Photographers who work on 4x5 inch sheet film outdoors want a wooden folding field camera that they can carry on foot. We plan to sell 200 a year, made in our own small workshop, which does fine woodwork and light brasswork.

1. It takes standard film holders: 121.0 mm wide, 13.2 mm thick, film 5.00 mm below the seating face, exposed area 98.6 x 127.1 mm. From the holder's leading end, the picture ends at 137.1 mm and the far face of the locating rib is at 141.3 mm. The focusing screen must match the film plane within 0.18 mm. No stray light may reach the film.
2. Upright and landscape pictures, without tipping the camera on its side.
3. Lens boards of 96 x 99 x 2 mm, with a central 82 mm light-trap ring standing 2 mm off the back, change without tools. Supply one board, bored 34.6 to 34.8 mm for a size 0 shutter.
4. Lenses weigh up to 600 g. Lens board to film: 100 to 240 mm. One hand focuses over at least 100 mm.
5. Once locked, the setting holds, even with the camera pointing straight down.
6. From the film's centre, the lens rises 20 mm and falls 30 mm. Lens and film each tilt 15° and swing 5° both ways.
7. Folded, with the lens off, it fits a bag compartment of 230 x 220 x 100 mm. With a 300 g lens it weighs at most 1.8 kg.
8. It mounts on a 1/4-20 tripod screw that reaches 6 mm in. The carrying handle takes 40 N.
9. Damp and dry seasons must not jam it.
10. A worn bellows can be replaced with a screwdriver.
11. Parts and labour cost at most €650 without the lens. There is no money for moulds or press dies.

## Design

**A long reach from a short bed**

Two needs pull against each other: 240 mm from lens to film, and a bag 230 mm on its longest side. A monorail is simple and moves freely, but a one-piece rail for 240 mm is longer than the bag. I choose a flat bed, 170 mm square, with a rear box that folds down over the lens standard. The reach comes from a slide that runs out of the bed's front.

Two settings add up. The standard's feet clamp anywhere along slotted tracks on the slide, for coarse setting. The slide itself racks 132 mm. At full reach it stands 115 mm past the bed and keeps 45 mm in the rails.

A single rack beside the bed's opening would push 65 mm off the centre line. With 0.8 mm of side play over those 45 mm, the slide could skew by 1°. So I use two racks and two pinions on one cross shaft. The pinions have 18 teeth of module 0.5, so a turn moves the lens 2π x 4.5 = 28.3 mm. With 24 teeth on the same shaft line, they would stick out 0.5 mm under the bed.

**Wood that moves, a slide that must not**

A solid cherry bed, 154 mm between the rails with its grain lengthwise, could change by almost 2 mm in width between seasons. The bed board is therefore 9 mm plywood, with cherry bars over its end edges. The other wide panels are plywood too. Narrow pieces are cherry with the grain along them.

The slide is an open cherry frame, half-lapped and glued. Its 3 mm tongues run in rail grooves with 0.5 mm of height and 0.4 mm of width to spare on each side. Three bowed steel springs in the rails take up that play: two press down and one presses sideways. I estimate 16 N for each downward spring.

**Raising the lens without longer uprights**

Folded, the uprights lie inside the box. The tilt axis is then 130 mm behind the bed's front edge, and the inner face of the box's top board is 6 mm behind that edge. This leaves about 124 mm, and the uprights are 123 mm. A single slot in them lifts the lens only 4.5 mm above the film's centre. Uprights 16 mm longer would reach the need but hit the box. So the lens frame has slotted side strips as well, and one sliding bolt on each side runs in both slots. Together they give 26.5 mm of rise. The fall is 51 mm, where the frame comes down to the cross rod.

For tilt, each side of a standard forms a triangle with a slotted strut and the brass foot or bracket below, clamped by a knob. For swing, one front foot goes forward and the other back, while the rear box turns on a plate with curved slots, 8° each way. I leave out click stops at zero to save cost, so the user squares the standards by eye.

**Brass without dies**

Cast brackets would need moulds. Laser-cut brass sheet, mostly 1.0 or 1.5 mm thick and bent on a brake, needs none, and a slot costs little more than a hole. Brass is heavy, but it bends, taps and plates well, and the mass limit allows it. The 13 clamp nuts are five patterns turned from bar, all threaded M3.

**Film where the screen was**

A sprung frame carries the ground glass. The holder slides under a 30° ramp that opens to 15 mm, lifts the frame, and drops its rib into a groove. A removable screen is lighter, but the photographer would have to put it down somewhere before every exposure.

The ground face sits on a ledge routed 5.00 mm above the frame's underside, within 0.10 mm. Lacquer on both faces would add about 0.06 mm and, together with the wood's own movement, break the 0.18 mm limit, so both must stay bare. The model still gives the whole frame one varnished finish.

For landscape pictures, a revolving back would have to turn round the picture's 161 mm diagonal, more than the 154 mm inside the box. A square back that lifts off and refits a quarter turn round needs only four hooks, two of them on sliding locks.

**Lens board and bellows**

Two screws would hold the lens board cheaply, but they need a tool. Instead, its lower edge drops behind a lip, and a latch covers 3 mm of its top. Pushed sideways, the latch climbs 3.8 mm on slanted slots and frees the board. The 2.3 mm recess lets the latch pass over it.

The bellows is laminated from cloth and card and creased by hand. Its 32 panels of 0.4 mm pack to about 13 mm when folded. It is glued to an aluminium plate in front and a plywood frame behind, and both are screwed in from the rear, so the bellows comes out without breaking a glue joint.

**Bought parts and assembly**

I buy the lens in its shutter, hood, ground glass, screws, pins, studs and wave washers. The bed is glued up first, with the springs already in the rails. The complete slide runs in from the front, then come the stop screw, pinions, shaft and knobs. The front standard, rear brackets and box follow, then the bellows from behind, the back, and last the lens board.

**Check against the brief**

1. The back has 121.8 mm between its rails and an opening of 100 x 127.2 mm. The rib groove's far wall is 141.6 mm from the holder stop. Met on size, but I want a real holder in the first back. Screen position: met only once the ledge and the frame's underside are left bare. On top of 5.00 ± 0.10 mm, 4% more or less moisture moves the plywood ledge by 5 x 0.3% x 4 = 0.06 mm, so it stays within 0.16 mm. Routed within 0.15 mm, it could be 0.21 mm out. Light-tightness: to be tested.
2. Both picture formats: met.
3. Board change without tools: met on size for our own board, bored 34.7 mm, whose lower rear edge is bevelled so that it tips in. The recess spares the painted board only 0.26 mm, so I want to try this on the first frame. Boards without a bevel: to be tested.
4. Distance: met, 90 to 273 mm. Focusing travel: met, 132 mm. Weight: at 240 mm with the slide fully out, a 600 g lens and the standard tip the slide with about 570 N mm. The springs resist with 2 x 16 x 20.5 = 656 N mm. That margin is thin, so this is to be tested. At 273 mm with that lens, or with weak springs, the slide settles until its tail meets the rails, up to 0.7°. The ground glass shows it.
5. Pointing down, about 1 kg pulls on the racks, or 10 N x 4.5 mm = 45 N mm at the shaft. The lock needs roughly 40 N of clamping to hold that, which fingers exceed easily on an M3 thread. The lock and the other clamps are to be tested. But the slide will not hold. A 600 g lens 106 mm above the racks, with the standard, lifts its tail with about 850 N mm, and the springs resist with 656 at most. Pointing partly down is worse, because the 570 N mm of point 4 joins in: up to √(570² + 850²) = 1020 N mm, and more with the lens raised. Not met: the downward springs must sit further back and press harder. Their place and force have to be worked out for every slide position, camera angle and rise, and focusing will get stiffer.
6. Rise 26.5 mm and fall 51 mm. Both standards tilt at least 25° each way and swing 8°. Met by the slots. How much of this the squeezed bellows allows at 100 mm is to be tested.
7. Folded size: met, about 205 x 193 x 86 mm over knobs and handle. Mass: met, 1.59 kg with lens and hood. The drawn shutter and glass weigh 210 g, so a 300 g lens brings it to 1.68 kg at most.
8. Tripod thread: met, 10.5 mm deep. The handle puts 10 N on each of its four mount screws. Its seams are to be tested.
9. Seasons: plywood and sprung play serve this. To be tested.
10. Bellows: met, eight screws.
11. Not costed: parts and workshop hours must be added up against the €650 before release. Sheet brass, shared threads and plain slots serve it, and nothing needs a mould or die.

I accept some weak spots. The track screws have only 1.3 mm of cherry beside them, so their pilots must be drilled. The tilt and strut studs are held by their heads, not by a tight fit. The closing catch does not snap: the folded bellows keeps it on its stud.

**Sharpness waits for the springs**

The model that follows doesn't have the stronger slide springs yet. They hold up its release.

design.py (build123d, millimetres) builds the pieces and their assembly, and ends with product, the parts list, where each made piece names the folder of its shop programs. Its other words: bodies: what moves as one, the first standing still; joins: how the copies of a body hold; joints: a tree, each at 0 in the pose drawn; stops: copies that meet at the end of a range; loops: pins that close a linkage; couples: gears, screws, belts and cables; springs: their two ends; order: each copy with the way it comes from, and how far; show: about six seconds of the product at work; along: threaded on before the wire is fixed; slings: cloth or cord fast to two bodies; in_place: wound, tied or threaded where it sits; yearly: how many are made in a year; spec: the ratings, loads, sizes and flows of such a product; turn: leaves its place by turning; tolerances: datums, sizes and fits that matter, by piece. Part 1 of 3:

FILE: design.py
"""Folding wooden 4x5 field camera. x runs across the bed, the lens looks along -y."""

from math import acos, atan2, cos, degrees, hypot, pi, radians, sin, tan

from build123d import *


SIDES = (1, -1)  # right, left
CUT = Mode.SUBTRACT
BASE = (Align.CENTER, Align.CENTER, Align.MIN)
OVER = Rot(180, 0, 0)

# Sheet, studs and screws (diameter, length)
PLATE_T, LEAF_T = 1.5, 1.0
BEND = 0.8  # inside radius, in thicknesses
STUD_D, SLOT_W, PITCH = 3, 3.2, 0.5  # the clamps are M3
DEEP, LONG, SHORT, FINE, SLIM, PAN, STOP = (2, 16), (2, 8), (2, 6), (1.6, 6), (1.6, 10), (2.2, 6.5), (2.9, 6.5)
PIN_D, PIN_L, WASHER_T = 2, 20, 0.5
PIVOT_D, PIVOT_PIN, PLAY, WASHER_ROOM = 4, 3.97, 0.1, 0.6  # a wave washer keeps each pivot from rocking
RIVET_D, RIVET_SINK, RIVET_HEAD, RIVET_HEAD_H, RIVET_NECK, RIVET_CROWN = 3, 4.4, 6.5, 1.3, PLATE_T + WASHER_ROOM, (1.5, 0.7)

# Bed
HALF, BED_L, BOARD_T, BED_REBATE, FRONT_BAR, REAR_BAR = 85, 170, 9, 3, 10, 4
OPENING_D, OPENING_Y = 92, 84
RAIL_W, RAIL_H, GUIDE_W, GUIDE_H = 8, 18, 3, 3.5
GIB_L, GIB_W, GIB_H, GIB_T, GIB_FREE, GIB_POCKET = 23, 2.6, 2, 0.4, 6, 26  # springs in the rails
TANG_W, TANG_L, TANG_SLOT, NOSE_L, NOSE_H = 1.5, 1.8, (3.2, 1), 3, 1.2  # the springs' tangs, and the lead-ins on the slide's tongues
SCALE_L, TICK_STEP, TICK_W, TICK_LONG, TICK_SHORT, TICK_DEEP = 120, 5, 0.3, 5, 3.5, 0.3
SOCKET_Y, SOCKET_D, SOCKET_T, BOSS_D, BOSS_H, SOCKET_RING = 149, 36, 3.5, 12, 7, 27
SOCKET_SCREW, SOCKET_SUNK = (3, 12), 0.2  # through the bed from above
TRIPOD_D, TRIPOD_PITCH = 6.35, 1.27  # tripod thread, 1/4-20 UNC
STOP_Y, STOP_HEAD = 31, 5.5
BEARING_L, BEARING_H, BEARING_Y, SCREW_Z, SCREW_ROWS = 40, 17, 20.5, 9.5, 10

# Focusing drive
SHAFT_D, SHAFT_Y, SHAFT_Z, SHAFT_END, SHAFT_NOSE, JOURNAL_D = 5, 24, 6, 99, 1, 4.95
TAIL_D, TAIL_PITCH, TAIL_FROM, TAIL_L = STUD_D, PITCH, 88, 11  # thread for the focus lock
FLATS, FLATS_L, BRAKE_D, BRAKE_T = 3.2, 2, 12, 3  # the lock washer and the flats that key it
GROOVE_W, GROOVE_Z, SHAFT_HOLE = 6, 3, 6.5
KNOB_PIN, KNOB_PIN_X, KNOB_PIN_Z = (1.5, 8), 90.5, 3.5
MODULE, TEETH, PINION_W, BACKLASH, PINION_BORE, HUB_D, HUB_L = 0.5, 18, 4, 0.05, 5.02, 7.5, 4
RACK_X, RACK_W, RACK_T, RACK_L, RACK_PLAY, RACK_GAPS = 65, 5, 2.5, 154, 0.2, range(-5, 84)
PITCH_R, TOOTH_STEP = MODULE * TEETH / 2, MODULE * pi
HUB_PIN, HUB_X = (PINION_W + HUB_L) / 2, RACK_X - PINION_W / 2 - HUB_L

# Focusing slide and tracks
SLIDE_Y, SLIDE_L, SLIDE_T, SLIDE_BAR, SLIDE_PLAY = 11, 160, 9, 11, 0.4  # room for the wood to move, which the side gib takes up
TRACK_X, TRACK_W, TRACK_SLOT, TRACK_ROWS, TRACK_GAUGE = 69.5, 14, (8, 128), (16, 46, 87, 128), 9.8
BAR_W, BAR_T, BAR_L, FOOT_STUD_L = 5, 3, 31, 14  # clamp bars under the tracks
TONGUE_T, BAR_GROOVE, RACK_GROOVE = 3, BAR_T + 0.3, SHAFT_Z + PITCH_R - MODULE + RACK_T - BOARD_T
SLIDE_TOP = BOARD_T + SLIDE_T
TRACK_TOP = SLIDE_TOP + PLATE_T

# Front standard; heights on it count from the cross rod
FOOT_Y, FOOT_PITCH, FOOT_FROM, FOOT_TO, FOOT_OUT, FOOT_DROP = 45.5, 25, 16, 57, 77.5, 9
SWING = 8  # each way, front and rear
ROD_D, ROD_Y, ROD_Z, ROD_SCREW, ROD_TAP, LEAN = 5, 52, 15.5, (2, 5), 5, 4
UPRIGHT_H, UPRIGHT_FLANGE, UPRIGHT_PLAY, UPRIGHT_SLOT, RISE_AT, TILT_AT = 123, 4.2, 0.5, (62.5, 118), 102, 46
BRACE_FROM, BRACE_W, BRACE_L, BRACE_SLOT, SPACER_D = 20, 10, 59.5, (16, 57.5), 7
FRAME_W, FRAME_H, FRAME_T, FRAME_AT, FRAME_R = 102, 114, 10, 99.5, 3
BOARD_W, BOARD_H, LENS_BOARD_T, BOARD_AT, LENS_AT = 96, 99, 2, 98, 90  # 96 x 99 field camera lens board
RECESS = 2.3  # room for the painted board to tip behind the lip
LENS_HOLE, MOUNT_D = 34.7, 32.5  # size 0 shutter, M32.5 x 0.5
TRAP_D, TRAP_W, TRAP_H, THROAT_D, BAFFLE_D, BOARD_BEVEL = 82, 2, 2, 83, 78, 1.2  # that board's light-trap ring and its seat
STRIP_W, STRIP_L, STRIP_AT, STRIP_SLOT = 8.4, 103, 98.5, (80, 124)
RISE_HEAD, RISE_HEAD_T, RISE_GROOVE, RISE_FLATS, RISE_L = 8, 1, 1.2, 4.8, 5  # the rise bolts slide in both slots
LIP_W, LIP_H, LIP_EAR, LIP_AT = 56, 5.2, 2.6, 45.5
LATCH_L, LATCH_LEFT, LATCH_H, LATCH_AT, LATCH_SLANT, LATCH_TRAVEL = 54, -28.5, 12, 152, 27, 8.5
RISE, HIGH_RISE = ([end - RISE_AT for end in ends] for ends in (UPRIGHT_SLOT, STRIP_SLOT))
SEAT_W, SEAT_T, SEAT_LOW, SEAT_HIGH = BOARD_W + 0.4, FRAME_T - RECESS, BOARD_AT - FRAME_AT - BOARD_H / 2, BOARD_AT - FRAME_AT + BOARD_H / 2 + 0.4
UPRIGHT_X, SIDE_T = FRAME_W / 2 + LEAF_T, (FRAME_W - SEAT_W) / 2
BRACE_X = 56.5
FLANGE_X = BRACE_X + PLATE_T

# Rear box and its brackets
BOX_Y, BOX_Z, BOX_D, WALL, FINGER, CUTBACK, CUTBACK_H = 148, 117, 32, 8, 2, 8, 72.5
BRIDGE_Y, BRIDGE_Z, LEG_W, BAY_W, BAY_Y, BAY_R = 121, 21.5, 14, 156, 151, 44
SWING_NUT_X, SWING_NUT_Y, SWING_Y = 70.5, 143, 158  # centre pivot
BOLT_HEAD, BOLT_NECK, BOLT_NECK_H, BOLT_FLATS, BOLT_L = 9, 5, 1.3, 3.3, 9
HINGE_Y, HINGE_Z, HINGE_H, LET_IN_H, EAR_R = 162, 38, 54, 54.2, 6.5
STRUT_Y, STRUT_Z, STRUT_W, STRUT_LEAN, STRUT_SLOT, CLAMP_Z = 126, 35, 11.5, 30, (-47.6, 14.5), 118
STUD_PLATE = (16, 26)
INSIDE = HALF - WALL

# Bellows
CLOTH_T, CREASES, PLEAT, PLEAT_Y = 0.4, 32, 11, 54.5
BELLOWS_FRONT, BELLOWS_REAR, FRONT_FLANGE = (50, 53.5), (74.5, 74.5), (96, 104)
MASK_Y, MASK_T, MASK_OPENING, BLOCK_W, BLOCK_L, BLOCK_SCREW = 24, 6, 130, 14, 13, 4

BACK_W, BACK_GAP, SPIGOT_H, BACK_T, BACK_RAIL_W, BACK_RAIL_H = 168, 0.4, 1.8, 7, 8.8, 4
SEAL_SIZE, SEAL_R, SEAL_W, SEAL_T, SEAL_GROOVE = 144, 8, 4, 4, (5, 2.1)  # the foam is squeezed by a third
HOLDER_W, HOLDER_T, PICTURE_END, RIB_AT, RIB_W, RIB_DEEP, FILM_DEPTH = 121, 13.2, 137.1, 141.3, 2.5, 1.5, 5
HOLDER_STOP, STOP_W, GATE, NOTCH = -77, 72, (127.2, 100), (10, 40, 3.5)
SCREEN_T, SCREEN_FROM, SCREEN_END, SCREEN_PIN_X, SCREEN_PIN_Z = 12, -75, 85, 67, 8.5
LEAD_IN, LEAD_ANGLE, MOUTH_X, MOUTH_T, HEEL = 15, 30, 70, 18, 2
GLASS, GLASS_T, GLASS_LAP, CLIP_L, CLIP_W, CLIP_Y, CLIP_Z, PAD_T = (127, 102), 2, 3.5, 24, 11, 56, 8.6, 2
SPRING_T, SPRING_W, SPRING_R, SPRING_FREE, SPRING_STEP, SPRING_PLAY, SPRING_SEAT, SEAT_END = 0.5, 4, 2, 7, 4, 5, 8, 12
LOCK_Y, LOCK_FROM, LOCK_W, LOCK_SCREWS, LOCK_TRAVEL, HOOK_W, HOOK_H = 26.5, 44, 10, (58, 75), 7.5, 6, 6
SPRING_Y, RIB_X = (HOLDER_W + BACK_RAIL_W) / 2 + 0.4, HOLDER_STOP + RIB_AT + 0.3 - RIB_W / 2

# Handle and catch
LOOP_X, LOOP_Y, LOOP_W, LOOP_H, LOOP_R, WIRE_D, WIRE_GROOVE = 48, 10.5, 16, 18, 3, 2.5, (3, 2.7)
MOUNT_L, MOUNT_W, MOUNT_H, MOUNT_END, MOUNT_SEAT, MOUNT_PITCH = 30, 9.5, 4.5, 2, 2.4, 21
LEATHER_T, HANDLE_R, HANDLE_MID, HANDLE_END, STITCH_D, STITCHES, STITCH_EDGE, THREAD_D = 1.5, 130, 18, 13.6, 1.2, 20, 2.2, 0.6
CATCH_W, CATCH_T, CATCH_Y, CATCH_L, CATCH_FOOT, CATCH_HOLE, CATCH_LEAN, CATCH_BASE_L = 20, 0.8, 2.5, 27.7, 11, 7, 52, 18
CATCH_STUD_Y, CATCH_STUD_L, CATCH_STUD_OUT = 4.5, 8, 2.2

# Knobs: head diameter and height, neck diameter and height, dish diameter and depth, flutes and their cutter
FOCUS_KNOB = dict(d=19, h=7, neck=(9, 7), dish=(14, 4.5), flutes=(36, 1.5))
STRUT_KNOB = dict(d=17, h=7, neck=(9, 5), dish=(12.5, 4.5), flutes=(32, 1.5))
SWING_NUT = dict(d=12, h=5.5, neck=(7.5, 4), dish=(9, 4), flutes=(24, 1.5))
FOOT_NUT = dict(d=9.5, h=7, neck=(7.5, 3), rings=(3,), flutes=(18, 1.5))
FLAT_KNOB = dict(d=14, h=3, rings=(3.2, 5.2), flutes=(36, 1))
EDGE, FLUTE_DEEP, RING_W, RING_DEEP = 0.4, 0.3, 1, 0.3


def side(s, x, y=0, z=0):
    """A place on the right (1) or left (-1) side; its z points outward and its y up."""
    return Plane((s * x, y, z), (0, s, 0), (s, 0, 0)).location


def facing(way, x, y, z):
    """A place whose z points to the rear (1) or the front (-1)."""
    return Pos(x, y, z) * Rot(-90 * way, 0, 0)


def pattern(plates, holes, height):
    """The screws of some plates, in the frame that these are placed in."""
    return [plate * Pos(x, y, height) for plate in plates for x, y in holes]


# Frames of the three groups, and where their plates and screws lie in them
BED = Pos(0, 0, SOCKET_T)
STANDARD = Pos(0, ROD_Y, ROD_Z) * Rot(LEAN, 0, 0)
FRONT, BOX = BED * STANDARD, BED * Pos(0, BOX_Y, BOX_Z)

BEARING_HOLES = [(s * 15.5, t * SCREW_ROWS / 2) for s in SIDES for t in SIDES]
BEARINGS = [side(s, HALF, BEARING_Y, SCREW_Z) for s in SIDES]
LEGS = (BRIDGE_Y + LEG_W / 2, BED_L - LEG_W / 2)
BRIDGE_SCREWS = [side(s, HALF + PLATE_T, y, SCREW_Z + t * SCREW_ROWS / 2) for s in SIDES for y in LEGS for t in SIDES]
BEARING_SCREWS = pattern(BEARINGS, BEARING_HOLES, PLATE_T)
SOCKET = Pos(0, SOCKET_Y, 0) * OVER
SOCKET_HOLES = [(SOCKET_RING / 2 * sin(radians(a)), SOCKET_RING / 2 * cos(radians(a))) for a in range(45, 360, 90)]
SOCKET_SCREWS = pattern([Pos(0, SOCKET_Y)], SOCKET_HOLES, BOARD_T - SOCKET_SUNK)
STOP_SCREW, CATCH_STUD = Pos(0, STOP_Y, BOARD_T), Pos(0, CATCH_STUD_Y, -CATCH_STUD_OUT)
RAILS = [Pos(s * HALF, 0) for s in SIDES]
TONGUE_X = INSIDE + GUIDE_W - SLIDE_PLAY
GIBS = [*(Pos(s * (INSIDE + GUIDE_W / 2), BEARING_Y, BOARD_T + TONGUE_T) * Rot(0, 0, 90 - 90 * s) for s in SIDES),
        Pos(-TONGUE_X, BEARING_Y, BOARD_T + TONGUE_T / 2) * Rot(0, -90, 180)]
TANG_SLOTS = [(BEARING_Y + s * (GIB_L - TANG_W) / 2, BOARD_T + TONGUE_T + GIB_H - TANG_SLOT[1] / 2) for s in SIDES]
SLIDE = Pos(0, SLIDE_Y, BOARD_T)
TRACKS = [Pos(s * TRACK_X, SLIDE_Y, SLIDE_TOP) for s in SIDES]
TRACK_HOLES = [(s * TRACK_GAUGE / 2, y) for s in SIDES for y in TRACK_ROWS]
TRACK_SCREWS = pattern(TRACKS, TRACK_HOLES, PLATE_T)
RACKS = [Pos(s * RACK_X, SHAFT_Y, SHAFT_Z + PITCH_R) * Rot(0, 180, 0) for s in SIDES]
RACK_FROM = SLIDE_Y - SHAFT_Y
RACK_HOLES = [(0, RACK_FROM + 2.4), (0, RACK_FROM + RACK_L - 2.4)]
RACK_SCREWS = pattern(RACKS, RACK_HOLES, MODULE)
FOOT_STUDS = [(s * TRACK_X, y) for s in SIDES for y in (FOOT_Y, FOOT_Y - FOOT_PITCH)]

FRAME = facing(-1, 0, FRAME_T / 2, FRAME_AT)
STRIPS = [side(s, FRAME_W / 2, 0, STRIP_AT) for s in SIDES]
STRIP_HOLES = [(0, 45), (0, -30), (0, -45)]
STRIP_SCREWS = pattern(STRIPS, STRIP_HOLES, LEAF_T)
LIP, LIP_HOLES = facing(-1, 0, -FRAME_T / 2, LIP_AT), [(-22, 0), (0, 0), (22, 0)]
LIP_SCREWS = pattern([LIP], LIP_HOLES, LEAF_T)
LATCH, LATCH_HOLES = facing(-1, 0, -FRAME_T / 2, LATCH_AT), [(-16, 0), (16, 0)]
LATCH_SCREWS = pattern([LATCH], LATCH_HOLES, LEAF_T + WASHER_T)
LENS = facing(-1, 0, FRAME_T / 2 - SEAT_T - LENS_BOARD_T, LENS_AT)
MOUTH, MOUTH_HOLES = facing(1, 0, FRAME_T / 2, BOARD_AT), [(s * 33, t * 36) for s in SIDES for t in SIDES]
MOUTH_SCREWS = pattern([MOUTH], MOUTH_HOLES, LEAF_T)

HINGE_W = BOX_D - CUTBACK
HINGES = [side(s, HALF - PLATE_T - PLAY, CUTBACK + HINGE_W / 2, -HALF) for s in SIDES]
HINGE_HOLES = [(-6, HINGE_H - 5.5), (6, HINGE_H - 5.5), (0, HINGE_H / 2)]
HINGE_SCREWS = pattern(HINGES, HINGE_HOLES, PLATE_T)
STUD_PLATES, STUD_PLATE_HOLES = [side(s, HALF, HINGE_Y - BOX_Y, CLAMP_Z - BOX_Z) for s in SIDES], [(0, -9), (0, 9)]
STUD_PLATE_SCREWS = pattern(STUD_PLATES, STUD_PLATE_HOLES, PLATE_T)
MOUNTS, MOUNT_HOLES = [Pos(s * LOOP_X, LOOP_Y, HALF) for s in SIDES], [(s * MOUNT_PITCH / 2, 0) for s in SIDES]
MOUNT_SCREWS = pattern(MOUNTS, MOUNT_HOLES, MOUNT_SEAT)
KNUCKLE_Z = PIN_D / 2 + LEAF_T
KNUCKLE, CATCH_HOLES = Pos(0, CATCH_Y, HALF + KNUCKLE_Z), [(-5, 13), (5, 13)]
CATCH_SCREWS = pattern([KNUCKLE], CATCH_HOLES, -PIN_D / 2)
LOCKS = Pos(0, LOCK_Y, HALF)
LOCK_HOLES = [(s * x, 0) for s in SIDES for x in LOCK_SCREWS]
LOCK_PANS = pattern([LOCKS], LOCK_HOLES, LEAF_T + WASHER_T)
RETAINERS, RETAINER_HOLES = [Pos(s * 45, LOCK_Y, -HALF) * Rot(0, 180, 0) for s in SIDES], [(-6, 0), (6, 0)]
RETAINER_SCREWS = pattern(RETAINERS, RETAINER_HOLES, LEAF_T)
MASK = facing(1, 0, MASK_Y, 0)
BLOCKS = [MASK * Rot(0, 0, a) * Pos(-INSIDE, -INSIDE, -CLOTH_T) for a in range(0, 360, 90)]
BLOCK_SCREWS = pattern(BLOCKS, [(BLOCK_SCREW, BLOCK_SCREW)], CLOTH_T + MASK_T)
BACK = facing(1, 0, BOX_D + BACK_GAP, 0) * Rot(0, 0, 180)
SCREEN = BACK * Pos(0, 0, BACK_T)
SPRINGS, SPRING_HOLES = [Rot(0, 0, a) * Pos(0, SPRING_Y, BACK_T + SPRING_SEAT) for a in (0, 180)], [(-5, 0), (5, 0)]
SPRING_SCREWS = pattern(SPRINGS, SPRING_HOLES, SPRING_T)
CLIPS = [Rot(0, 0, a) * Pos(0, CLIP_Y, CLIP_Z) for a in (0, 180)]
CLIP_SCREWS = pattern(CLIPS, [(0, 0)], LEAF_T)
SCREEN_PINS = [facing(s, t * SCREEN_PIN_X, s * (SPRING_Y + BACK_RAIL_W / 2), SCREEN_PIN_Z) for s in SIDES for t in SIDES]


def span(x0, x1, y0, y1, r=0, mode=Mode.ADD):
    """A rectangle between two corners, rounded by r."""
    with Locations(((x0 + x1) / 2, (y0 + y1) / 2)):
        size = abs(x1 - x0), abs(y1 - y0)
        RectangleRounded(*size, r, mode=mode) if r else Rectangle(*size, mode=mode)


def slot(a, b, width, mode=CUT):
    """A slot between the centres of its ends."""
    a, b = Vector(a), Vector(b)
    SlotCenterPoint((a + b) / 2, b, width, mode=mode)


def bent(points, t, radius=None):
    """A strip of thickness t seen edge on, bent at the corners of its centre line."""
    with BuildSketch() as s:
        with BuildLine():
            FilletPolyline(*points, radius=(radius or BEND * t) + t / 2)
        trace(line_width=t)
    return s.sketch


def holes(places, d, depth):
    with Locations(*places):
        Hole(d / 2, depth)


def pilots(places, screw, piece=Pos()):
    """Pilot holes for wood screws, in the piece that lies at that place."""
    holes([piece.inverse() * p for p in places], round(0.7 * screw[0], 1), screw[1] + 0.3)


def countersinks(places, d, head, depth):
    with Locations(*places):
        CounterSinkHole(d / 2, head / 2, depth, 90)


def screw_holes(points, screw, t):
    """Countersunk holes for wood screws in a plate of thickness t."""
    countersinks([(x, y, t) for x, y in points], screw[0] + 0.2, 2 * screw[0], t)


def turned(*outline):
    """A round piece from its (radius, z) outline."""
    with BuildPart() as p:
        with BuildSketch(Plane.XZ):
            Polygon(*outline, align=None)
        revolve(axis=Axis.Z)
    return p.part


# ---- Bed

def bed_piece(start, end):
    """A length of the bed, whose edges are tongued into the rails."""
    with BuildPart() as p:
        with BuildSketch(Plane.XZ.offset(-start)):
            span(-INSIDE, INSIDE, 0, BOARD_T)
            span(-INSIDE - GUIDE_W, INSIDE + GUIDE_W, BED_REBATE, BOARD_T)
        extrude(amount=start - end)
        pilots(BEARING_SCREWS + BRIDGE_SCREWS, LONG)
        holes([CATCH_STUD], PIN_D - 0.05, CATCH_STUD_L)
    return p.part


def make_bed_board():
    with BuildPart() as p:
        add(bed_piece(FRONT_BAR, BED_L - REAR_BAR))
        with BuildSketch():
            with Locations((0, OPENING_Y)):
                Circle(OPENING_D / 2)
            with Locations((0, SOCKET_Y)):
                Circle(BOSS_D / 2 + PLAY)
            for s in SIDES:  # pinion pockets
                span(s * (HUB_X - 1.5), s * (RACK_X + PINION_W / 2 + 1.5), SHAFT_Y - 6.5, SHAFT_Y + 6.5, 2)
        extrude(amount=BOARD_T, mode=CUT)
        with Locations((0, SHAFT_Y, GROOVE_Z)):  # shaft groove
            Box(2 * HALF, GROOVE_W, BOARD_T, align=BASE, mode=CUT)
        countersinks([Pos(0, 0, SOCKET_SUNK) * screw for screw in SOCKET_SCREWS], STUD_D + 0.4, 2.24 * STUD_D + 2 * SOCKET_SUNK, BOARD_T)
        pilots([STOP_SCREW], STOP)
    return p.part


def make_bed_front():
    return bed_piece(0, FRONT_BAR)


def make_bed_rear():
    return bed_piece(BED_L - REAR_BAR, BED_L)

def rail(side_gib):
    """One groove takes the bed's edge and the slide's tongue; the gib springs lie in pockets of it, their tangs in slots."""
    start, end = BEARING_Y - GIB_POCKET / 2, BEARING_Y + GIB_POCKET / 2
    with BuildPart() as p:
        Box(RAIL_W, BED_L, RAIL_H, align=(Align.MAX, Align.MIN, Align.MIN))
        with BuildSketch(Plane.YZ.offset(-RAIL_W)):
            span(0, BED_L, BED_REBATE, BOARD_T + GUIDE_H)
            span(start, end, BOARD_T, BOARD_T + TONGUE_T + GIB_H, 1.6)
        extrude(amount=GUIDE_W, mode=CUT)
        with BuildSketch(Plane.YZ.offset(-RAIL_W)):
            with Locations(*TANG_SLOTS):
                SlotOverall(*TANG_SLOT)
        extrude(amount=GUIDE_W + TANG_L, mode=CUT)
        if side_gib:
            with BuildSketch(Plane.YZ.offset(-RAIL_W)):
                span(start, end, BOARD_T, BOARD_T + TONGUE_T, 1.3)
                for y, _ in TANG_SLOTS:  # its tangs point down, behind the bed's edge
                    slot((y, BOARD_T + 1 - TANG_L), (y, BOARD_T + 1), TANG_SLOT[0], Mode.ADD)
            extrude(amount=TONGUE_X + GIB_H - INSIDE, mode=CUT)
        holes([side(1, 0, SHAFT_Y, SHAFT_Z)], SHAFT_HOLE, RAIL_W)
        pilots(BEARING_SCREWS + BRIDGE_SCREWS, (LONG[0], RAIL_W + PLATE_T), RAILS[0])
    return p.part


def make_right_rail():
    return rail(False)


def make_left_rail():
    return mirror(rail(True), Plane.YZ)

def make_gib_spring():
    """Bowed GIB_FREE degrees further. Two hold the slide down, and one holds it against the right rail.

    A drop of elastic glue fixes the front tang in its slot; the rear one slides as the bow flattens."""
    half = [(3, GIB_T / 2), (GIB_L / 2 - 2, GIB_H - GIB_T / 2), (GIB_L / 2, GIB_H - GIB_T / 2)]
    with BuildPart() as p:
        with BuildSketch(Plane.YZ):
            add(bent([(-y, z) for y, z in half[::-1]] + half, GIB_T, SPRING_R))
        extrude(amount=GIB_W / 2, both=True)
        with BuildSketch(Plane.XY.offset(GIB_H)):
            for s in SIDES:
                span(0, GIB_W / 2 + TANG_L, s * (GIB_L / 2 - TANG_W), s * GIB_L / 2)
        extrude(amount=-GIB_T)
    return p.part


TICKS = [(k * TICK_STEP - SCALE_L / 2, TICK_SHORT if k % 2 else TICK_LONG) for k in range(1, SCALE_L // TICK_STEP)]


def make_scale():
    with BuildPart() as p:
        Box(RAIL_W, SCALE_L, LEAF_T, align=BASE)
        with BuildSketch(Plane.XY.offset(LEAF_T)):
            for y, length in TICKS:
                with Locations((-RAIL_W / 2, y)):
                    Rectangle(length, TICK_W, align=(Align.MIN, Align.CENTER))
        extrude(amount=-TICK_DEEP, mode=CUT)
    return p.part


def make_tripod_socket():
    with BuildPart() as p:
        Cylinder(SOCKET_D / 2, SOCKET_T, align=BASE)
        chamfer(p.edges().sort_by(Axis.Z)[-1], EDGE)
        Cylinder(BOSS_D / 2, BOSS_H, rotation=(180, 0, 0), align=BASE)
        Hole(TRIPOD_D / 2)
        holes(SOCKET_HOLES, SOCKET_SCREW[0], SOCKET_T)
    return p.part


def make_right_bearing_plate():
    with BuildPart() as p:
        with BuildSketch():
            RectangleRounded(BEARING_L, BEARING_H, 1)
        extrude(amount=PLATE_T)
        screw_holes(BEARING_HOLES, LONG, PLATE_T)
        holes([(SHAFT_Y - BEARING_Y, SHAFT_Z - SCREW_Z)], SHAFT_D + PLAY, PLATE_T)
    return p.part


def make_left_bearing_plate():
    return mirror(make_right_bearing_plate(), Plane.YZ)


SHAFT_PINS = (KNOB_PIN_X, RACK_X - HUB_PIN, HUB_PIN - RACK_X)


def make_focus_shaft():
    """Its pin holes are drilled in one jig, so that both pinions stand in phase."""
    r, end, tail = SHAFT_D / 2, JOURNAL_D / 2, -TAIL_FROM - TAIL_L
    with BuildPart() as p:
        add(turned((0, tail), (TAIL_D / 2 - EDGE, tail), (TAIL_D / 2, tail + EDGE), (TAIL_D / 2, -TAIL_FROM), (end, -TAIL_FROM), (end, -HALF),
                   (r, -HALF), (r, HALF), (end, HALF), (end, SHAFT_END - SHAFT_NOSE), (end - SHAFT_NOSE, SHAFT_END), (0, SHAFT_END)))
        with Locations(*[(0, s * (FLATS + SHAFT_D) / 2, -TAIL_FROM) for s in SIDES]):
            Box(SHAFT_D, SHAFT_D, FLATS_L, align=BASE, mode=CUT)
        holes([facing(1, 0, 0, z) for z in SHAFT_PINS], KNOB_PIN[0], SHAFT_D)
    return p.part


def make_lock_washer():
    """It turns with the shaft, so the lock knob never rubs on a fixed face. The knob draws it and the focus knob against the bearing plates."""
    with BuildPart() as p:
        Cylinder(BRAKE_D / 2, BRAKE_T, align=BASE)
        with BuildSketch():
            Circle(SHAFT_D / 2 + PLAY)
            Rectangle(BRAKE_D, FLATS + 2 * PLAY, mode=Mode.INTERSECT)
        extrude(amount=BRAKE_T, mode=CUT)
    return p.part


def make_pinion():
    base, tip, root = PITCH_R * cos(radians(20)), PITCH_R + MODULE, PITCH_R - 1.25 * MODULE

    def flank(r, s):
        involute = lambda a: tan(a) - a
        a = (TOOTH_STEP / 2 - BACKLASH) / (2 * PITCH_R) + involute(radians(20)) - involute(acos(min(base / r, 1)))
        return r * cos(a), s * r * sin(a)

    with BuildSketch() as tooth:
        with BuildLine():
            for s in SIDES:
                ThreePointArc(flank(base, s), flank(PITCH_R, s), flank(tip, s))
            Line(flank(tip, 1), flank(tip, -1))
            Polyline(flank(base, 1), flank(root - 0.1, 1), flank(root - 0.1, -1), flank(base, -1))
        make_face()
    with BuildPart() as p:
        with BuildSketch():
            Circle(root)
            with PolarLocations(0, TEETH):
                add(tooth.sketch)
        extrude(amount=PINION_W / 2, both=True)
        Cylinder(HUB_D / 2, PINION_W / 2 + HUB_L, rotation=(180, 0, 0), align=BASE)
        Hole(PINION_BORE / 2)
        holes([side(1, 0, 0, -HUB_PIN)], KNOB_PIN[0], HUB_D)  # in line with a tooth
    return p.part


def make_rack():
    """z = 0 is the pitch line, and y = 0 the gap that the pinion stands in."""
    half = [((TOOTH_STEP / 2 + BACKLASH) / 2 + z * tan(radians(20)), z) for z in (MODULE, -1.25 * MODULE)]
    gap = half + [(-y, z) for y, z in half[::-1]]
    start, end, back = RACK_FROM, RACK_FROM + RACK_L, MODULE - RACK_T
    with BuildPart() as p:
        with BuildSketch(Plane.YZ):
            Polygon((start, MODULE), (start, back), (end, back), (end, MODULE),
                    *[(k * TOOTH_STEP + y, z) for k in RACK_GAPS[::-1] for y, z in gap], align=None)
        extrude(amount=RACK_W / 2, both=True)
        countersinks(pattern([Pos()], RACK_HOLES, MODULE), FINE[0] + 0.2, 2 * FINE[0], RACK_T)
    return p.part


WELL, SLIDE_EDGE = TRACK_X - TRACK_W / 2, INSIDE - SLIDE_PLAY


def slide_piece(blank):
    """Grooved for the clamp bars, and drilled for tracks and racks."""
    with BuildPart() as p:
        add(blank)
        with BuildSketch(Plane.XY.offset(SLIDE_T)):
            for s in SIDES:
                slot((s * TRACK_X, TRACK_SLOT[0] - 1), (s * TRACK_X, TRACK_SLOT[1] + 1), BAR_W + 0.4, Mode.ADD)
        extrude(amount=-BAR_GROOVE, mode=CUT)
        pilots(TRACK_SCREWS + RACK_SCREWS, (FINE[0], FINE[1] + 2), SLIDE)
    return p.part


def make_right_runner():
    with BuildPart() as p:
        with BuildSketch(Plane.XZ):
            span(WELL, SLIDE_EDGE, 0, SLIDE_T)
            span(WELL, TONGUE_X, 0, TONGUE_T)
            span(0, RACK_X + RACK_W / 2 + RACK_PLAY, 0, RACK_GROOVE, mode=CUT)  # rack groove
        extrude(amount=-SLIDE_L)
        with Locations(*[(TRACK_X, y, RACK_GROOVE) for y in (0, SLIDE_L)]):  # laps
            Box(2 * TRACK_W, 2 * SLIDE_BAR, SLIDE_T, align=BASE, mode=CUT)
        with BuildSketch(Plane.YZ.offset(SLIDE_EDGE)):  # lead-ins on the tongue's top and edge press the gib springs back
            Polygon((SLIDE_L, TONGUE_T), (SLIDE_L - NOSE_L, TONGUE_T), (SLIDE_L, TONGUE_T - NOSE_H), align=None)
        extrude(amount=GUIDE_W, mode=CUT)
        with BuildSketch():
            Polygon((TONGUE_X, SLIDE_L), (TONGUE_X - NOSE_H, SLIDE_L), (TONGUE_X, SLIDE_L - NOSE_L), align=None)
        extrude(amount=TONGUE_T, mode=CUT)
    return slide_piece(p.part)


def make_left_runner():
    return mirror(make_right_runner(), Plane.YZ)


def slide_bar(start):
    """Lapped over both runners; the laps also clear the pinions' hubs."""
    with BuildPart() as p:
        with BuildSketch(Plane.XZ.offset(-start)):
            span(-SLIDE_EDGE, SLIDE_EDGE, RACK_GROOVE, SLIDE_T)
            span(1 - HUB_X, HUB_X - 1, 0, SLIDE_T)
        extrude(amount=-SLIDE_BAR)
    return slide_piece(p.part)


def make_slide_front():
    return slide_bar(0)


def make_slide_rear():
    return slide_bar(SLIDE_L - SLIDE_BAR)


def make_track():
    with BuildPart() as p:
        with BuildSketch():
            span(-TRACK_W / 2, TRACK_W / 2, 0, SLIDE_L, 0.5)
            slot((0, TRACK_SLOT[0]), (0, TRACK_SLOT[1]), SLOT_W)
        extrude(amount=PLATE_T)
        screw_holes(TRACK_HOLES, FINE, PLATE_T)
    return p.part


def make_clamp_bar():
    with BuildPart() as p:
        with BuildSketch():
            SlotOverall(BAR_L, BAR_W, rotation=90)
        extrude(amount=BAR_T)
        holes([(0, s * FOOT_PITCH / 2) for s in SIDES], STUD_D, BAR_T)
    return p.part


# ---- Knobs

def knob(bore, d, h, flutes, neck=None, dish=None, rings=()):
    low = neck[1] if neck else 0
    with BuildPart() as p:
        with Locations((0, 0, low)):
            Cylinder(d / 2, h, align=BASE)
        chamfer(p.edges().filter_by(GeomType.CIRCLE), EDGE)
        if neck:
            Cylinder(neck[0] / 2, low, align=BASE)
        with BuildSketch(Plane.XY.offset(low)):
            with PolarLocations((d + flutes[1]) / 2 - FLUTE_DEEP, flutes[0], 180 / flutes[0]):
                Circle(flutes[1] / 2)
        extrude(amount=h, mode=CUT)
        if dish:
            holes([(0, 0, low + h)], *dish)
        for r in rings:
            with BuildSketch(Plane.XY.offset(low + h)):
                Circle(r + RING_W / 2)
                Circle(r - RING_W / 2, mode=CUT)
            extrude(amount=-RING_DEEP, mode=CUT)
        Hole(bore / 2)
    return p.part


def make_focus_knob():
    with BuildPart() as p:
        add(knob(SHAFT_D, **FOCUS_KNOB))
        holes([facing(1, 0, 0, KNOB_PIN_Z)], KNOB_PIN[0], FOCUS_KNOB["d"])  # cross pin
    return p.part


def make_lock_knob():
    return knob(TAIL_D, **FOCUS_KNOB)


def make_strut_knob():
    return knob(STUD_D, **STRUT_KNOB)


def make_swing_nut():
    return knob(STUD_D, **SWING_NUT)


def make_foot_nut():
    return knob(STUD_D, **FOOT_NUT)


def make_flat_knob():
    return knob(STUD_D, **FLAT_KNOB)


# ---- Front standard

def foot(slide):
    # the origin is its rear stud; cross slots under the nuts let the standard swing
    inner, mid = FLANGE_X - TRACK_X, PLATE_T / 2
    swing, pivot = FOOT_PITCH * sin(radians(SWING)) - 0.3, ROD_Y - BRACE_FROM - FOOT_Y
    with BuildPart() as p:
        with BuildSketch(Plane.XZ.offset(FOOT_Y - FOOT_TO)):
            add(bent([(inner + mid, -FOOT_DROP), (inner + mid, mid), (0, mid)], PLATE_T))
        extrude(amount=FOOT_TO - FOOT_Y - pivot + 3.5)
        fillet(p.edges().filter_by(Axis.X).group_by(Axis.Z)[0], 2)
        with BuildSketch():
            span(inner + 3.7, FOOT_OUT - TRACK_X, FOOT_FROM - FOOT_Y, FOOT_TO - FOOT_Y, 1.5)
        extrude(amount=PLATE_T)
        with BuildSketch():
            slot((-swing, -FOOT_PITCH), (swing + slide, -FOOT_PITCH), SLOT_W + 0.4, Mode.ADD)
            slot((0, 0), (slide, 0), SLOT_W, Mode.ADD) if slide else Circle(SLOT_W / 2)
        extrude(amount=PLATE_T, mode=CUT)
        countersinks([side(1, inner + PLATE_T, pivot, ROD_Z - TRACK_TOP)], RIVET_D, RIVET_SINK, PLATE_T)
        countersinks([side(1, inner + PLATE_T, ROD_Y - FOOT_Y, ROD_Z - TRACK_TOP)], ROD_SCREW[0] + 0.2, 4.5, PLATE_T)
    return p.part


def make_right_foot():
    return foot(0)


def make_left_foot():
    return mirror(foot(1.5), Plane.YZ)


def make_cross_rod():
    r, end, shoulder = ROD_D / 2, PIVOT_PIN / 2, UPRIGHT_X
    half = [(r, shoulder), (end, shoulder), (end, FLANGE_X - 0.2), (end - 0.2, FLANGE_X), (0, FLANGE_X)]
    with BuildPart() as p:
        add(turned(*[(x, -z) for x, z in half[::-1]], *half))
        holes([(0, 0, s * FLANGE_X) for s in SIDES], ROD_SCREW[0], ROD_TAP)
    return p.part


def spacer(bore, length):
    with BuildPart() as p:
        Cylinder(SPACER_D / 2, length, align=BASE)
        Hole(bore / 2)
    return p.part


ROD_SPACER = (PIVOT_D + PLAY, FLANGE_X - UPRIGHT_X - LEAF_T - WASHER_ROOM)
TILT_SPACER = (SLOT_W, BRACE_X - UPRIGHT_X - LEAF_T)


def make_rod_spacer():
    return spacer(*ROD_SPACER)


def make_tilt_spacer():
    return spacer(*TILT_SPACER)


def make_upright():
    w, mid = (FRAME_T + UPRIGHT_PLAY + LEAF_T) / 2, LEAF_T / 2
    with BuildPart() as p:
        with BuildSketch(Plane.XZ):
            add(bent([(-w, LEAF_T - UPRIGHT_FLANGE), (-w, mid), (w, mid), (w, LEAF_T - UPRIGHT_FLANGE)], LEAF_T))
        extrude(amount=-UPRIGHT_H)
        Cylinder(3.8, LEAF_T, align=BASE)
        with BuildSketch():
            span(-SLOT_W / 2, SLOT_W / 2, UPRIGHT_SLOT[0] - STUD_D / 2, UPRIGHT_SLOT[1] + STUD_D / 2, 0.5)
        extrude(amount=LEAF_T, mode=CUT)
        holes([(0, 0)], PIVOT_D, LEAF_T)
        holes([(0, TILT_AT)], STUD_D, LEAF_T)
    return p.part


def make_front_strut():
    with BuildPart() as p:
        with BuildSketch():
            slot((0, 0), (BRACE_L, 0), BRACE_W, Mode.ADD)
            slot((BRACE_SLOT[0], 0), (BRACE_SLOT[1], 0), SLOT_W)
            Circle(PIVOT_D / 2, mode=CUT)
        extrude(amount=PLATE_T)
    return p.part


def make_rivet():
    """A shoulder rivet: one plate turns on its neck under a wave washer, and its tail is peened flush into the other."""
    r, neck, head, top = RIVET_D / 2, PIVOT_PIN / 2, RIVET_HEAD / 2, RIVET_NECK + RIVET_HEAD_H
    return turned((0, -PLATE_T), (RIVET_SINK / 2, -PLATE_T), (r, RIVET_SINK / 2 - r - PLATE_T), (r, 0), (neck, 0),
                  (neck, RIVET_NECK), (head, RIVET_NECK), (head, top - RIVET_CROWN[1]), (head - RIVET_CROWN[0], top), (0, top))


def make_lens_frame():
    """The lens board's seat. The four cherry strips are glued round it flush with its back, and make the recess."""
    with BuildPart() as p:
        with BuildSketch():
            span(-SEAT_W / 2, SEAT_W / 2, SEAT_LOW, SEAT_HIGH)
            with Locations((0, BOARD_AT - FRAME_AT)):
                Circle(THROAT_D / 2, mode=CUT)
        extrude(amount=SEAT_T)
        pilots(STRIP_SCREWS, SLIM, FRAME)
        pilots(MOUTH_SCREWS, PAN, FRAME)
    return p.part


def make_frame_top():
    with BuildPart() as p:
        with BuildSketch() as s:
            span(-FRAME_W / 2, FRAME_W / 2, SEAT_HIGH, FRAME_H / 2)
            fillet(s.vertices().group_by(Axis.Y)[-1], FRAME_R)
        extrude(amount=FRAME_T)
        pilots(LATCH_SCREWS, PAN, FRAME)
    return p.part


def make_frame_bottom():
    with BuildPart() as p:
        with BuildSketch():
            span(-FRAME_W / 2, FRAME_W / 2, -FRAME_H / 2, SEAT_LOW)
        extrude(amount=FRAME_T)
        pilots(LIP_SCREWS, FINE, FRAME)
    return p.part


def make_frame_side():
    """Its origin is under the middle of the side strip."""
    with BuildPart() as p:
        with BuildSketch():
            span(-FRAME_T / 2, FRAME_T / 2, SEAT_LOW + FRAME_AT - STRIP_AT, SEAT_HIGH + FRAME_AT - STRIP_AT)
        extrude(amount=-SIDE_T)
        with BuildSketch():  # groove for the rise bolt's head
            slot((0, STRIP_SLOT[0] - STRIP_AT - RISE_HEAD / 2), (0, STRIP_SLOT[1] - STRIP_AT + RISE_HEAD / 2), RISE_FLATS + 0.4, Mode.ADD)
        extrude(amount=-RISE_GROOVE, mode=CUT)
        holes(STRIP_HOLES, SLIM[0] + 0.1, SIDE_T)
    return p.part


def make_side_strip():
    with BuildPart() as p:
        with BuildSketch():
            RectangleRounded(STRIP_W, STRIP_L, 0.6)
            slot((0, STRIP_SLOT[0] - STRIP_AT + PLAY), (0, STRIP_SLOT[1] - STRIP_AT - PLAY), SLOT_W)
        extrude(amount=LEAF_T)
        screw_holes(STRIP_HOLES, SLIM, LEAF_T)
    return p.part


def make_rise_bolt():
    """Its head runs in the frame's groove, behind the side strip, and keeps it from turning."""
    with BuildPart() as p:
        Cylinder(STUD_D / 2, RISE_L, align=BASE)
        chamfer(p.edges().sort_by(Axis.Z)[-1], EDGE)
        with BuildSketch():
            Circle(RISE_HEAD / 2)
            Rectangle(RISE_FLATS, RISE_HEAD, mode=Mode.INTERSECT)
        extrude(amount=-RISE_HEAD_T)
    return p.part


def make_board_lip():
    with BuildPart() as p:
        with BuildSketch() as s:
            span(-LIP_W / 2, LIP_W / 2, -LIP_H / 2, LIP_H / 2 + LIP_EAR)
            span(9 - LIP_W / 2, LIP_W / 2 - 9, LIP_H / 2, LIP_H, mode=CUT)
            fillet(s.vertices(), 0.7)
        extrude(amount=LEAF_T)
        screw_holes(LIP_HOLES, FINE, LEAF_T)
    return p.part

def make_board_latch():
    """Pushed to the right, it climbs its slanted slots and frees the lens board."""
    run = Vector(LATCH_TRAVEL - PLAY, 0).rotate(Axis.Z, LATCH_SLANT)
    left, right, mid = LATCH_LEFT, LATCH_LEFT + LATCH_L, LEAF_T / 2
    with BuildPart() as p:
        with BuildSketch(Plane.XZ.offset(-4.5)):
            add(bent([(left - 3, 5), (left, mid), (right, mid), (right + 3, 5)], LEAF_T))
        extrude(amount=LATCH_H)
        chamfer(p.edges().group_by(Axis.Y)[-1].sort_by(Axis.Z)[-2:], 3.5)
        with BuildSketch():
            for screw in LATCH_HOLES:
                slot(Vector(screw) - run, screw, PAN[0] + 0.2, Mode.ADD)
            span(-8, 4, 3.5, 6)
        extrude(amount=LEAF_T, mode=CUT)
    return p.part


def make_lens_board():
    with BuildPart() as p:
        with BuildSketch():
            with Locations((0, BOARD_AT - LENS_AT)):
                RectangleRounded(BOARD_W, BOARD_H, 2)
            Circle(LENS_HOLE / 2, mode=CUT)
        extrude(amount=-LENS_BOARD_T)
        with Locations(Pos(0, BOARD_AT - LENS_AT - BOARD_H / 2, -LENS_BOARD_T) * Rot(45, 0, 0)):  # a bevel lets it tip behind the lip
            Box(BOARD_W, *[hypot(BOARD_BEVEL, BOARD_BEVEL)] * 2, mode=CUT)
        with BuildSketch(Plane((0, BOARD_AT - LENS_AT, -LENS_BOARD_T))):
            Circle(TRAP_D / 2)
            Circle(TRAP_D / 2 - TRAP_W, mode=CUT)
        extrude(amount=-TRAP_H)
    return p.part

# ---- Rear brackets and struts

def bracket(z, reach):
    """A plate across the bed, cut away in front, with both ends bent to the height reach."""
    x, mid = HALF + PLATE_T / 2, z + PLATE_T / 2
    with BuildPart() as p:
        with BuildSketch(Plane.XZ.offset(-BRIDGE_Y)):
            add(bent([(-x, reach), (-x, mid), (x, mid), (x, reach)], PLATE_T))
        extrude(amount=BRIDGE_Y - BED_L)
        with BuildSketch(Plane.XY.offset(z)):
            span(-BAY_W / 2, BAY_W / 2, 0, BAY_Y, BAY_R)
        extrude(amount=PLATE_T, mode=CUT)
    return p.part


SWING_R, SWING_AT = hypot(SWING_NUT_X, SWING_Y - SWING_NUT_Y), degrees(atan2(SWING_Y - SWING_NUT_Y, SWING_NUT_X))
SWING_TOP = BRIDGE_Z + 2 * PLATE_T


def make_bridge():
    with BuildPart() as p:
        add(bracket(BRIDGE_Z, 0))
        with BuildSketch(Plane.YZ):
            span(BRIDGE_Y, BED_L, BRIDGE_Z - 4, BRIDGE_Z + PLATE_T)
            for y in LEGS:
                slot((y, LEG_W / 2 + 0.5), (y, BRIDGE_Z), LEG_W, Mode.ADD)
        extrude(amount=2 * HALF, both=True, mode=Mode.INTERSECT)
        with BuildLine(mode=Mode.PRIVATE):
            arc = CenterArc((0, SWING_Y), SWING_R, SWING + 0.9 - SWING_AT, -2 * (SWING + 0.9))
        for width, mode in ((BOLT_HEAD, Mode.ADD), (BOLT_FLATS + 0.2, CUT)):  # swing slots, in lands as wide as the bolts' heads
            with BuildSketch(Plane.XY.offset(BRIDGE_Z)):
                SlotArc(arc.edge(), width)
                mirror(about=Plane.YZ)
            extrude(amount=PLATE_T, mode=mode)
        countersinks(BRIDGE_SCREWS, LONG[0] + 0.2, 2 * LONG[0], PLATE_T)
        countersinks([Pos(0, SWING_Y, BRIDGE_Z) * OVER], RIVET_D, RIVET_SINK, PLATE_T)
    return p.part


def make_swing_plate():
    with BuildPart() as p:
        add(bracket(BRIDGE_Z + PLATE_T, HINGE_Z + EAR_R))
        with BuildSketch(Plane.YZ) as s:
            Polygon((BRIDGE_Y, 0), (BED_L, 0), (BED_L, SWING_TOP + 5), (STRUT_Y + 14, SWING_TOP + 5),
                    (STRUT_Y + 6, STRUT_Z + 6), (BRIDGE_Y, STRUT_Z + 6), align=None)
            fillet(s.vertices().group_by(Axis.Y)[-1], 3)
            slot((HINGE_Y, SWING_TOP), (HINGE_Y, HINGE_Z), 2 * EAR_R, Mode.ADD)
        extrude(amount=2 * HALF, both=True, mode=Mode.INTERSECT)
        holes([(0, SWING_Y, SWING_TOP)] + [side(s, HALF, HINGE_Y, HINGE_Z) for s in SIDES], PIVOT_D, PLATE_T)
        holes([(s * SWING_NUT_X, SWING_NUT_Y, SWING_TOP) for s in SIDES], SLOT_W, PLATE_T)
        countersinks([side(s, -HALF, STRUT_Y, STRUT_Z) for s in SIDES], RIVET_D, RIVET_SINK, PLATE_T)
    return p.part


def make_swing_bolt():
    """Its flats run in the bridge's slot and keep it from turning."""
    with BuildPart() as p:
        Cylinder(STUD_D / 2, BOLT_L, align=BASE)
        chamfer(p.edges().sort_by(Axis.Z)[-1], EDGE)
        with BuildSketch():
            Circle(BOLT_NECK / 2)
            Rectangle(BOLT_FLATS, BOLT_NECK, mode=Mode.INTERSECT)
        extrude(amount=BOLT_NECK_H)
        Cylinder(BOLT_HEAD / 2, PLATE_T, rotation=(180, 0, 0), align=BASE)
    return p.part


STRUT_WAY = Vector(sin(radians(STRUT_LEAN)), cos(radians(STRUT_LEAN)))


def make_rear_strut():
    low, high = (Vector(HINGE_Y - STRUT_Y, CLAMP_Z - STRUT_Z) + STRUT_WAY * end for end in STRUT_SLOT)
    with BuildLine() as spine:
        Line(high, low)
        TangentArc(low, (0, 0), tangent=-STRUT_WAY)
    with BuildPart() as p:
        with BuildSketch():
            SlotArc(spine.wire(), STRUT_W)
            slot(low, high, SLOT_W)
            Circle(PIVOT_D / 2, mode=CUT)
        extrude(amount=PLATE_T)
    return p.part


def make_right_hinge_plate():
    with BuildPart() as p:
        with BuildSketch():
            span(-HINGE_W / 2, HINGE_W / 2, 0, HINGE_H, 0.5)
        extrude(amount=PLATE_T)
        screw_holes(HINGE_HOLES, SHORT, PLATE_T)
        countersinks([Pos(HINGE_Y - BOX_Y - CUTBACK - HINGE_W / 2, HINGE_Z - BOX_Z + HALF) * OVER], RIVET_D, RIVET_SINK, PLATE_T)
    return p.part


def make_left_hinge_plate():
    return mirror(make_right_hinge_plate(), Plane.YZ)


def make_stud_plate():
    with BuildPart() as p:
        with BuildSketch():
            RectangleRounded(*STUD_PLATE, 1)
        extrude(amount=PLATE_T)
        screw_holes(STUD_PLATE_HOLES, SHORT, PLATE_T)
        Hole(STUD_D / 2)
    return p.part


# ---- Rear box

BOX_TOP, BOX_BOTTOM = Pos(0, 0, INSIDE), Pos(0, 0, -HALF)
BOX_SIDES = [Pos(s * INSIDE, 0, 0) for s in SIDES]


def finger_gaps(first, upright=False):
    """Every other finger's width is sawn out of both ends of a board."""
    for y in range(first, BOX_D, 2 * FINGER):
        for s in SIDES:
            ends = s * INSIDE, s * HALF
            span(y, y + FINGER, *ends, mode=CUT) if upright else span(*ends, y, y + FINGER, mode=CUT)


def make_box_top():
    with BuildPart() as p:
        with BuildSketch():
            span(-HALF, HALF, 0, BOX_D)
            finger_gaps(0)
        extrude(amount=WALL)
        pilots(MOUNT_SCREWS, LONG, BOX_TOP)
        pilots(CATCH_SCREWS + LOCK_PANS, PAN, BOX_TOP)
    return p.part


def make_box_bottom():
    end = HALF - PLATE_T - PLAY  # behind the hinge plates
    with BuildPart() as p:
        with BuildSketch():
            span(-end, end, CUTBACK, BOX_D)
            finger_gaps(CUTBACK)
        extrude(amount=WALL)
        pilots(RETAINER_SCREWS, PAN, BOX_BOTTOM)
    return p.part


def make_right_box_side():
    with BuildPart() as p:
        with BuildSketch(Plane.YZ):
            span(0, BOX_D, -HALF, HALF)
            span(-CUTBACK, CUTBACK, -2 * HALF, CUTBACK_H - HALF, 2, mode=CUT)
            finger_gaps(FINGER, upright=True)
        extrude(amount=WALL)
        with BuildSketch(Plane.YZ.offset(WALL)):  # the hinge plate is let in
            span(0, BOX_D, -HALF, LET_IN_H - HALF)
        extrude(amount=-PLATE_T - PLAY, mode=CUT)
        pilots(HINGE_SCREWS + STUD_PLATE_SCREWS, SHORT, BOX_SIDES[0])
    return p.part


def make_left_box_side():
    return mirror(make_right_box_side(), Plane.YZ)


def make_corner_block():
    with BuildPart() as p:
        with BuildSketch():
            Polygon((0, 0), (BLOCK_W, 0), (0, BLOCK_W), align=None)
        extrude(amount=-BLOCK_L)
        pilots(BLOCK_SCREWS[:1], DEEP, BLOCKS[0])
    return p.part


def make_bellows_frame():
    """The bellows is glued to this and to the front plate. Both are screwed in from behind, so that it can be changed."""
    with BuildPart() as p:
        with BuildSketch():
            Rectangle(2 * INSIDE - 0.4, 2 * INSIDE - 0.4)
            RectangleRounded(MASK_OPENING, MASK_OPENING, 4, mode=CUT)
        extrude(amount=MASK_T)
        countersinks([MASK.inverse() * screw for screw in BLOCK_SCREWS], DEEP[0] + 0.2, 2 * DEEP[0], MASK_T)
    return p.part


def make_bellows_plate():
    with BuildPart() as p:
        with BuildSketch():
            RectangleRounded(*FRONT_FLANGE, 1)
            Circle(BAFFLE_D / 2, mode=CUT)
        extrude(amount=LEAF_T)
        holes(MOUTH_HOLES, PAN[0] + 0.4, LEAF_T)
    return p.part


def pleated(wall):
    """The room inside the bellows, grown by wall. Ridges on the sides fall between those on top and below."""
    mouth, rear = (STANDARD * MOUTH).position, BOX_Y + MASK_Y
    plan, top, bottom = [], [], []

    def station(u):
        return (a + u * (b - a) for a, b in zip((PLEAT_Y, mouth.Z, *BELLOWS_FRONT), (rear, BOX_Z, *BELLOWS_REAR)))

    for k in range(CREASES + 1):
        y, z, w, h = station(k / CREASES)
        w, h = w - PLEAT * (k % 2 == 0), h - PLEAT * (k % 2 == 1 or k in (0, CREASES))
        plan.append((w, y))
        top.append((y, z + h))
        bottom.append((y, z - h))
    plan = [(plan[0][0], ROD_Y - FRAME_T * 2), *plan, (plan[-1][0], rear + 5)]
    top, bottom = ([(plan[0][1], line[0][1]), *line, (plan[-1][1], line[-1][1])] for line in (top, bottom))
    with BuildPart() as p:
        for plane, outline, mode in ((Plane.XY, plan + [(-x, y) for x, y in plan[::-1]], Mode.ADD),
                                     (Plane.YZ, bottom + top[::-1], Mode.INTERSECT)):
            with BuildSketch(plane):
                Polygon(*outline, align=None)
                if wall:
                    offset(amount=wall)
            extrude(amount=3 * HALF, both=True, mode=mode)
        if wall:  # the folds across the corners are blunt
            for y, z, w, h in map(station, (-0.2, 1.1)):
                with BuildSketch(Plane(facing(1, 0, y, z))):
                    RegularPolygon(w + h - PLEAT + 1.5 * wall, 4)
            loft(mode=Mode.INTERSECT)
    return STANDARD.inverse() * p.part


BELLOWS_ENDS = Plane(MOUTH).offset(LEAF_T), Plane(STANDARD.inverse() * facing(-1, 0, BOX_Y + MASK_Y, BOX_Z))


def make_bellows():
    with BuildPart() as p:
        add(pleated(CLOTH_T))
        for end, flange in zip(BELLOWS_ENDS, (FRONT_FLANGE, (2 * INSIDE - 1, 2 * INSIDE - 1))):
            split(bisect_by=end)
            with BuildSketch(end):
                Rectangle(*flange)
            extrude(amount=CLOTH_T)
        add(pleated(0), mode=CUT)
    return p.part


# ---- Handle and catch

def make_handle_mount():
    a, b = MOUNT_L / 2, MOUNT_W / 2
    with BuildPart() as p:
        with BuildSketch() as s:
            Polygon((-a, -3), (-3, -b), (3, -b), (a, -3), (a, 3), (3, b), (-3, b), (-a, 3), align=None)
            fillet(s.vertices(), 2.5)
        extrude(amount=MOUNT_H)
        with BuildSketch(Plane.XZ):
            with BuildLine():
                ThreePointArc((-a, MOUNT_END), (0, MOUNT_H), (a, MOUNT_END))
                Polyline((a, MOUNT_END), (a, 0), (-a, 0), (-a, MOUNT_END))
            make_face()
            Rectangle(*WIRE_GROOVE, align=(Align.CENTER, Align.MIN), mode=CUT)
        extrude(amount=MOUNT_W, both=True, mode=Mode.INTERSECT)
        screw_holes(MOUNT_HOLES, LONG, MOUNT_SEAT)
    return p.part


def make_handle_loop():
    w = LOOP_W / 2
    with BuildPart() as p:
        with BuildLine(Plane.YZ):
            FilletPolyline((PLAY, 0), (w, 0), (w, LOOP_H), (-w, LOOP_H), (-w, 0), (-PLAY, 0), radius=LOOP_R)
        with BuildSketch(Plane.XZ.offset(-PLAY)):
            Circle(WIRE_D / 2)
        sweep()
    return p.part


STRAP_GAP, STRAP_EYE, STRAP_FLARE, STRAP_EASE, STRAP_FLAT = LEATHER_T + 0.05, (WIRE_D + LEATHER_T) / 2 + 0.3, radians(12), 5, 2
STRAP_SLOPE = (STRAP_EYE * cos(STRAP_FLARE) - STRAP_EASE * (1 - cos(STRAP_FLARE)) - STRAP_GAP / 2) / sin(STRAP_FLARE)
STRAP_REACH = STRAP_FLAT + (STRAP_EASE + STRAP_EYE) * sin(STRAP_FLARE) + STRAP_SLOPE * cos(STRAP_FLARE)
BOW = acos(STRAP_REACH / hypot(STRAP_REACH, HANDLE_R)) - acos(LOOP_X / hypot(STRAP_REACH, HANDLE_R))
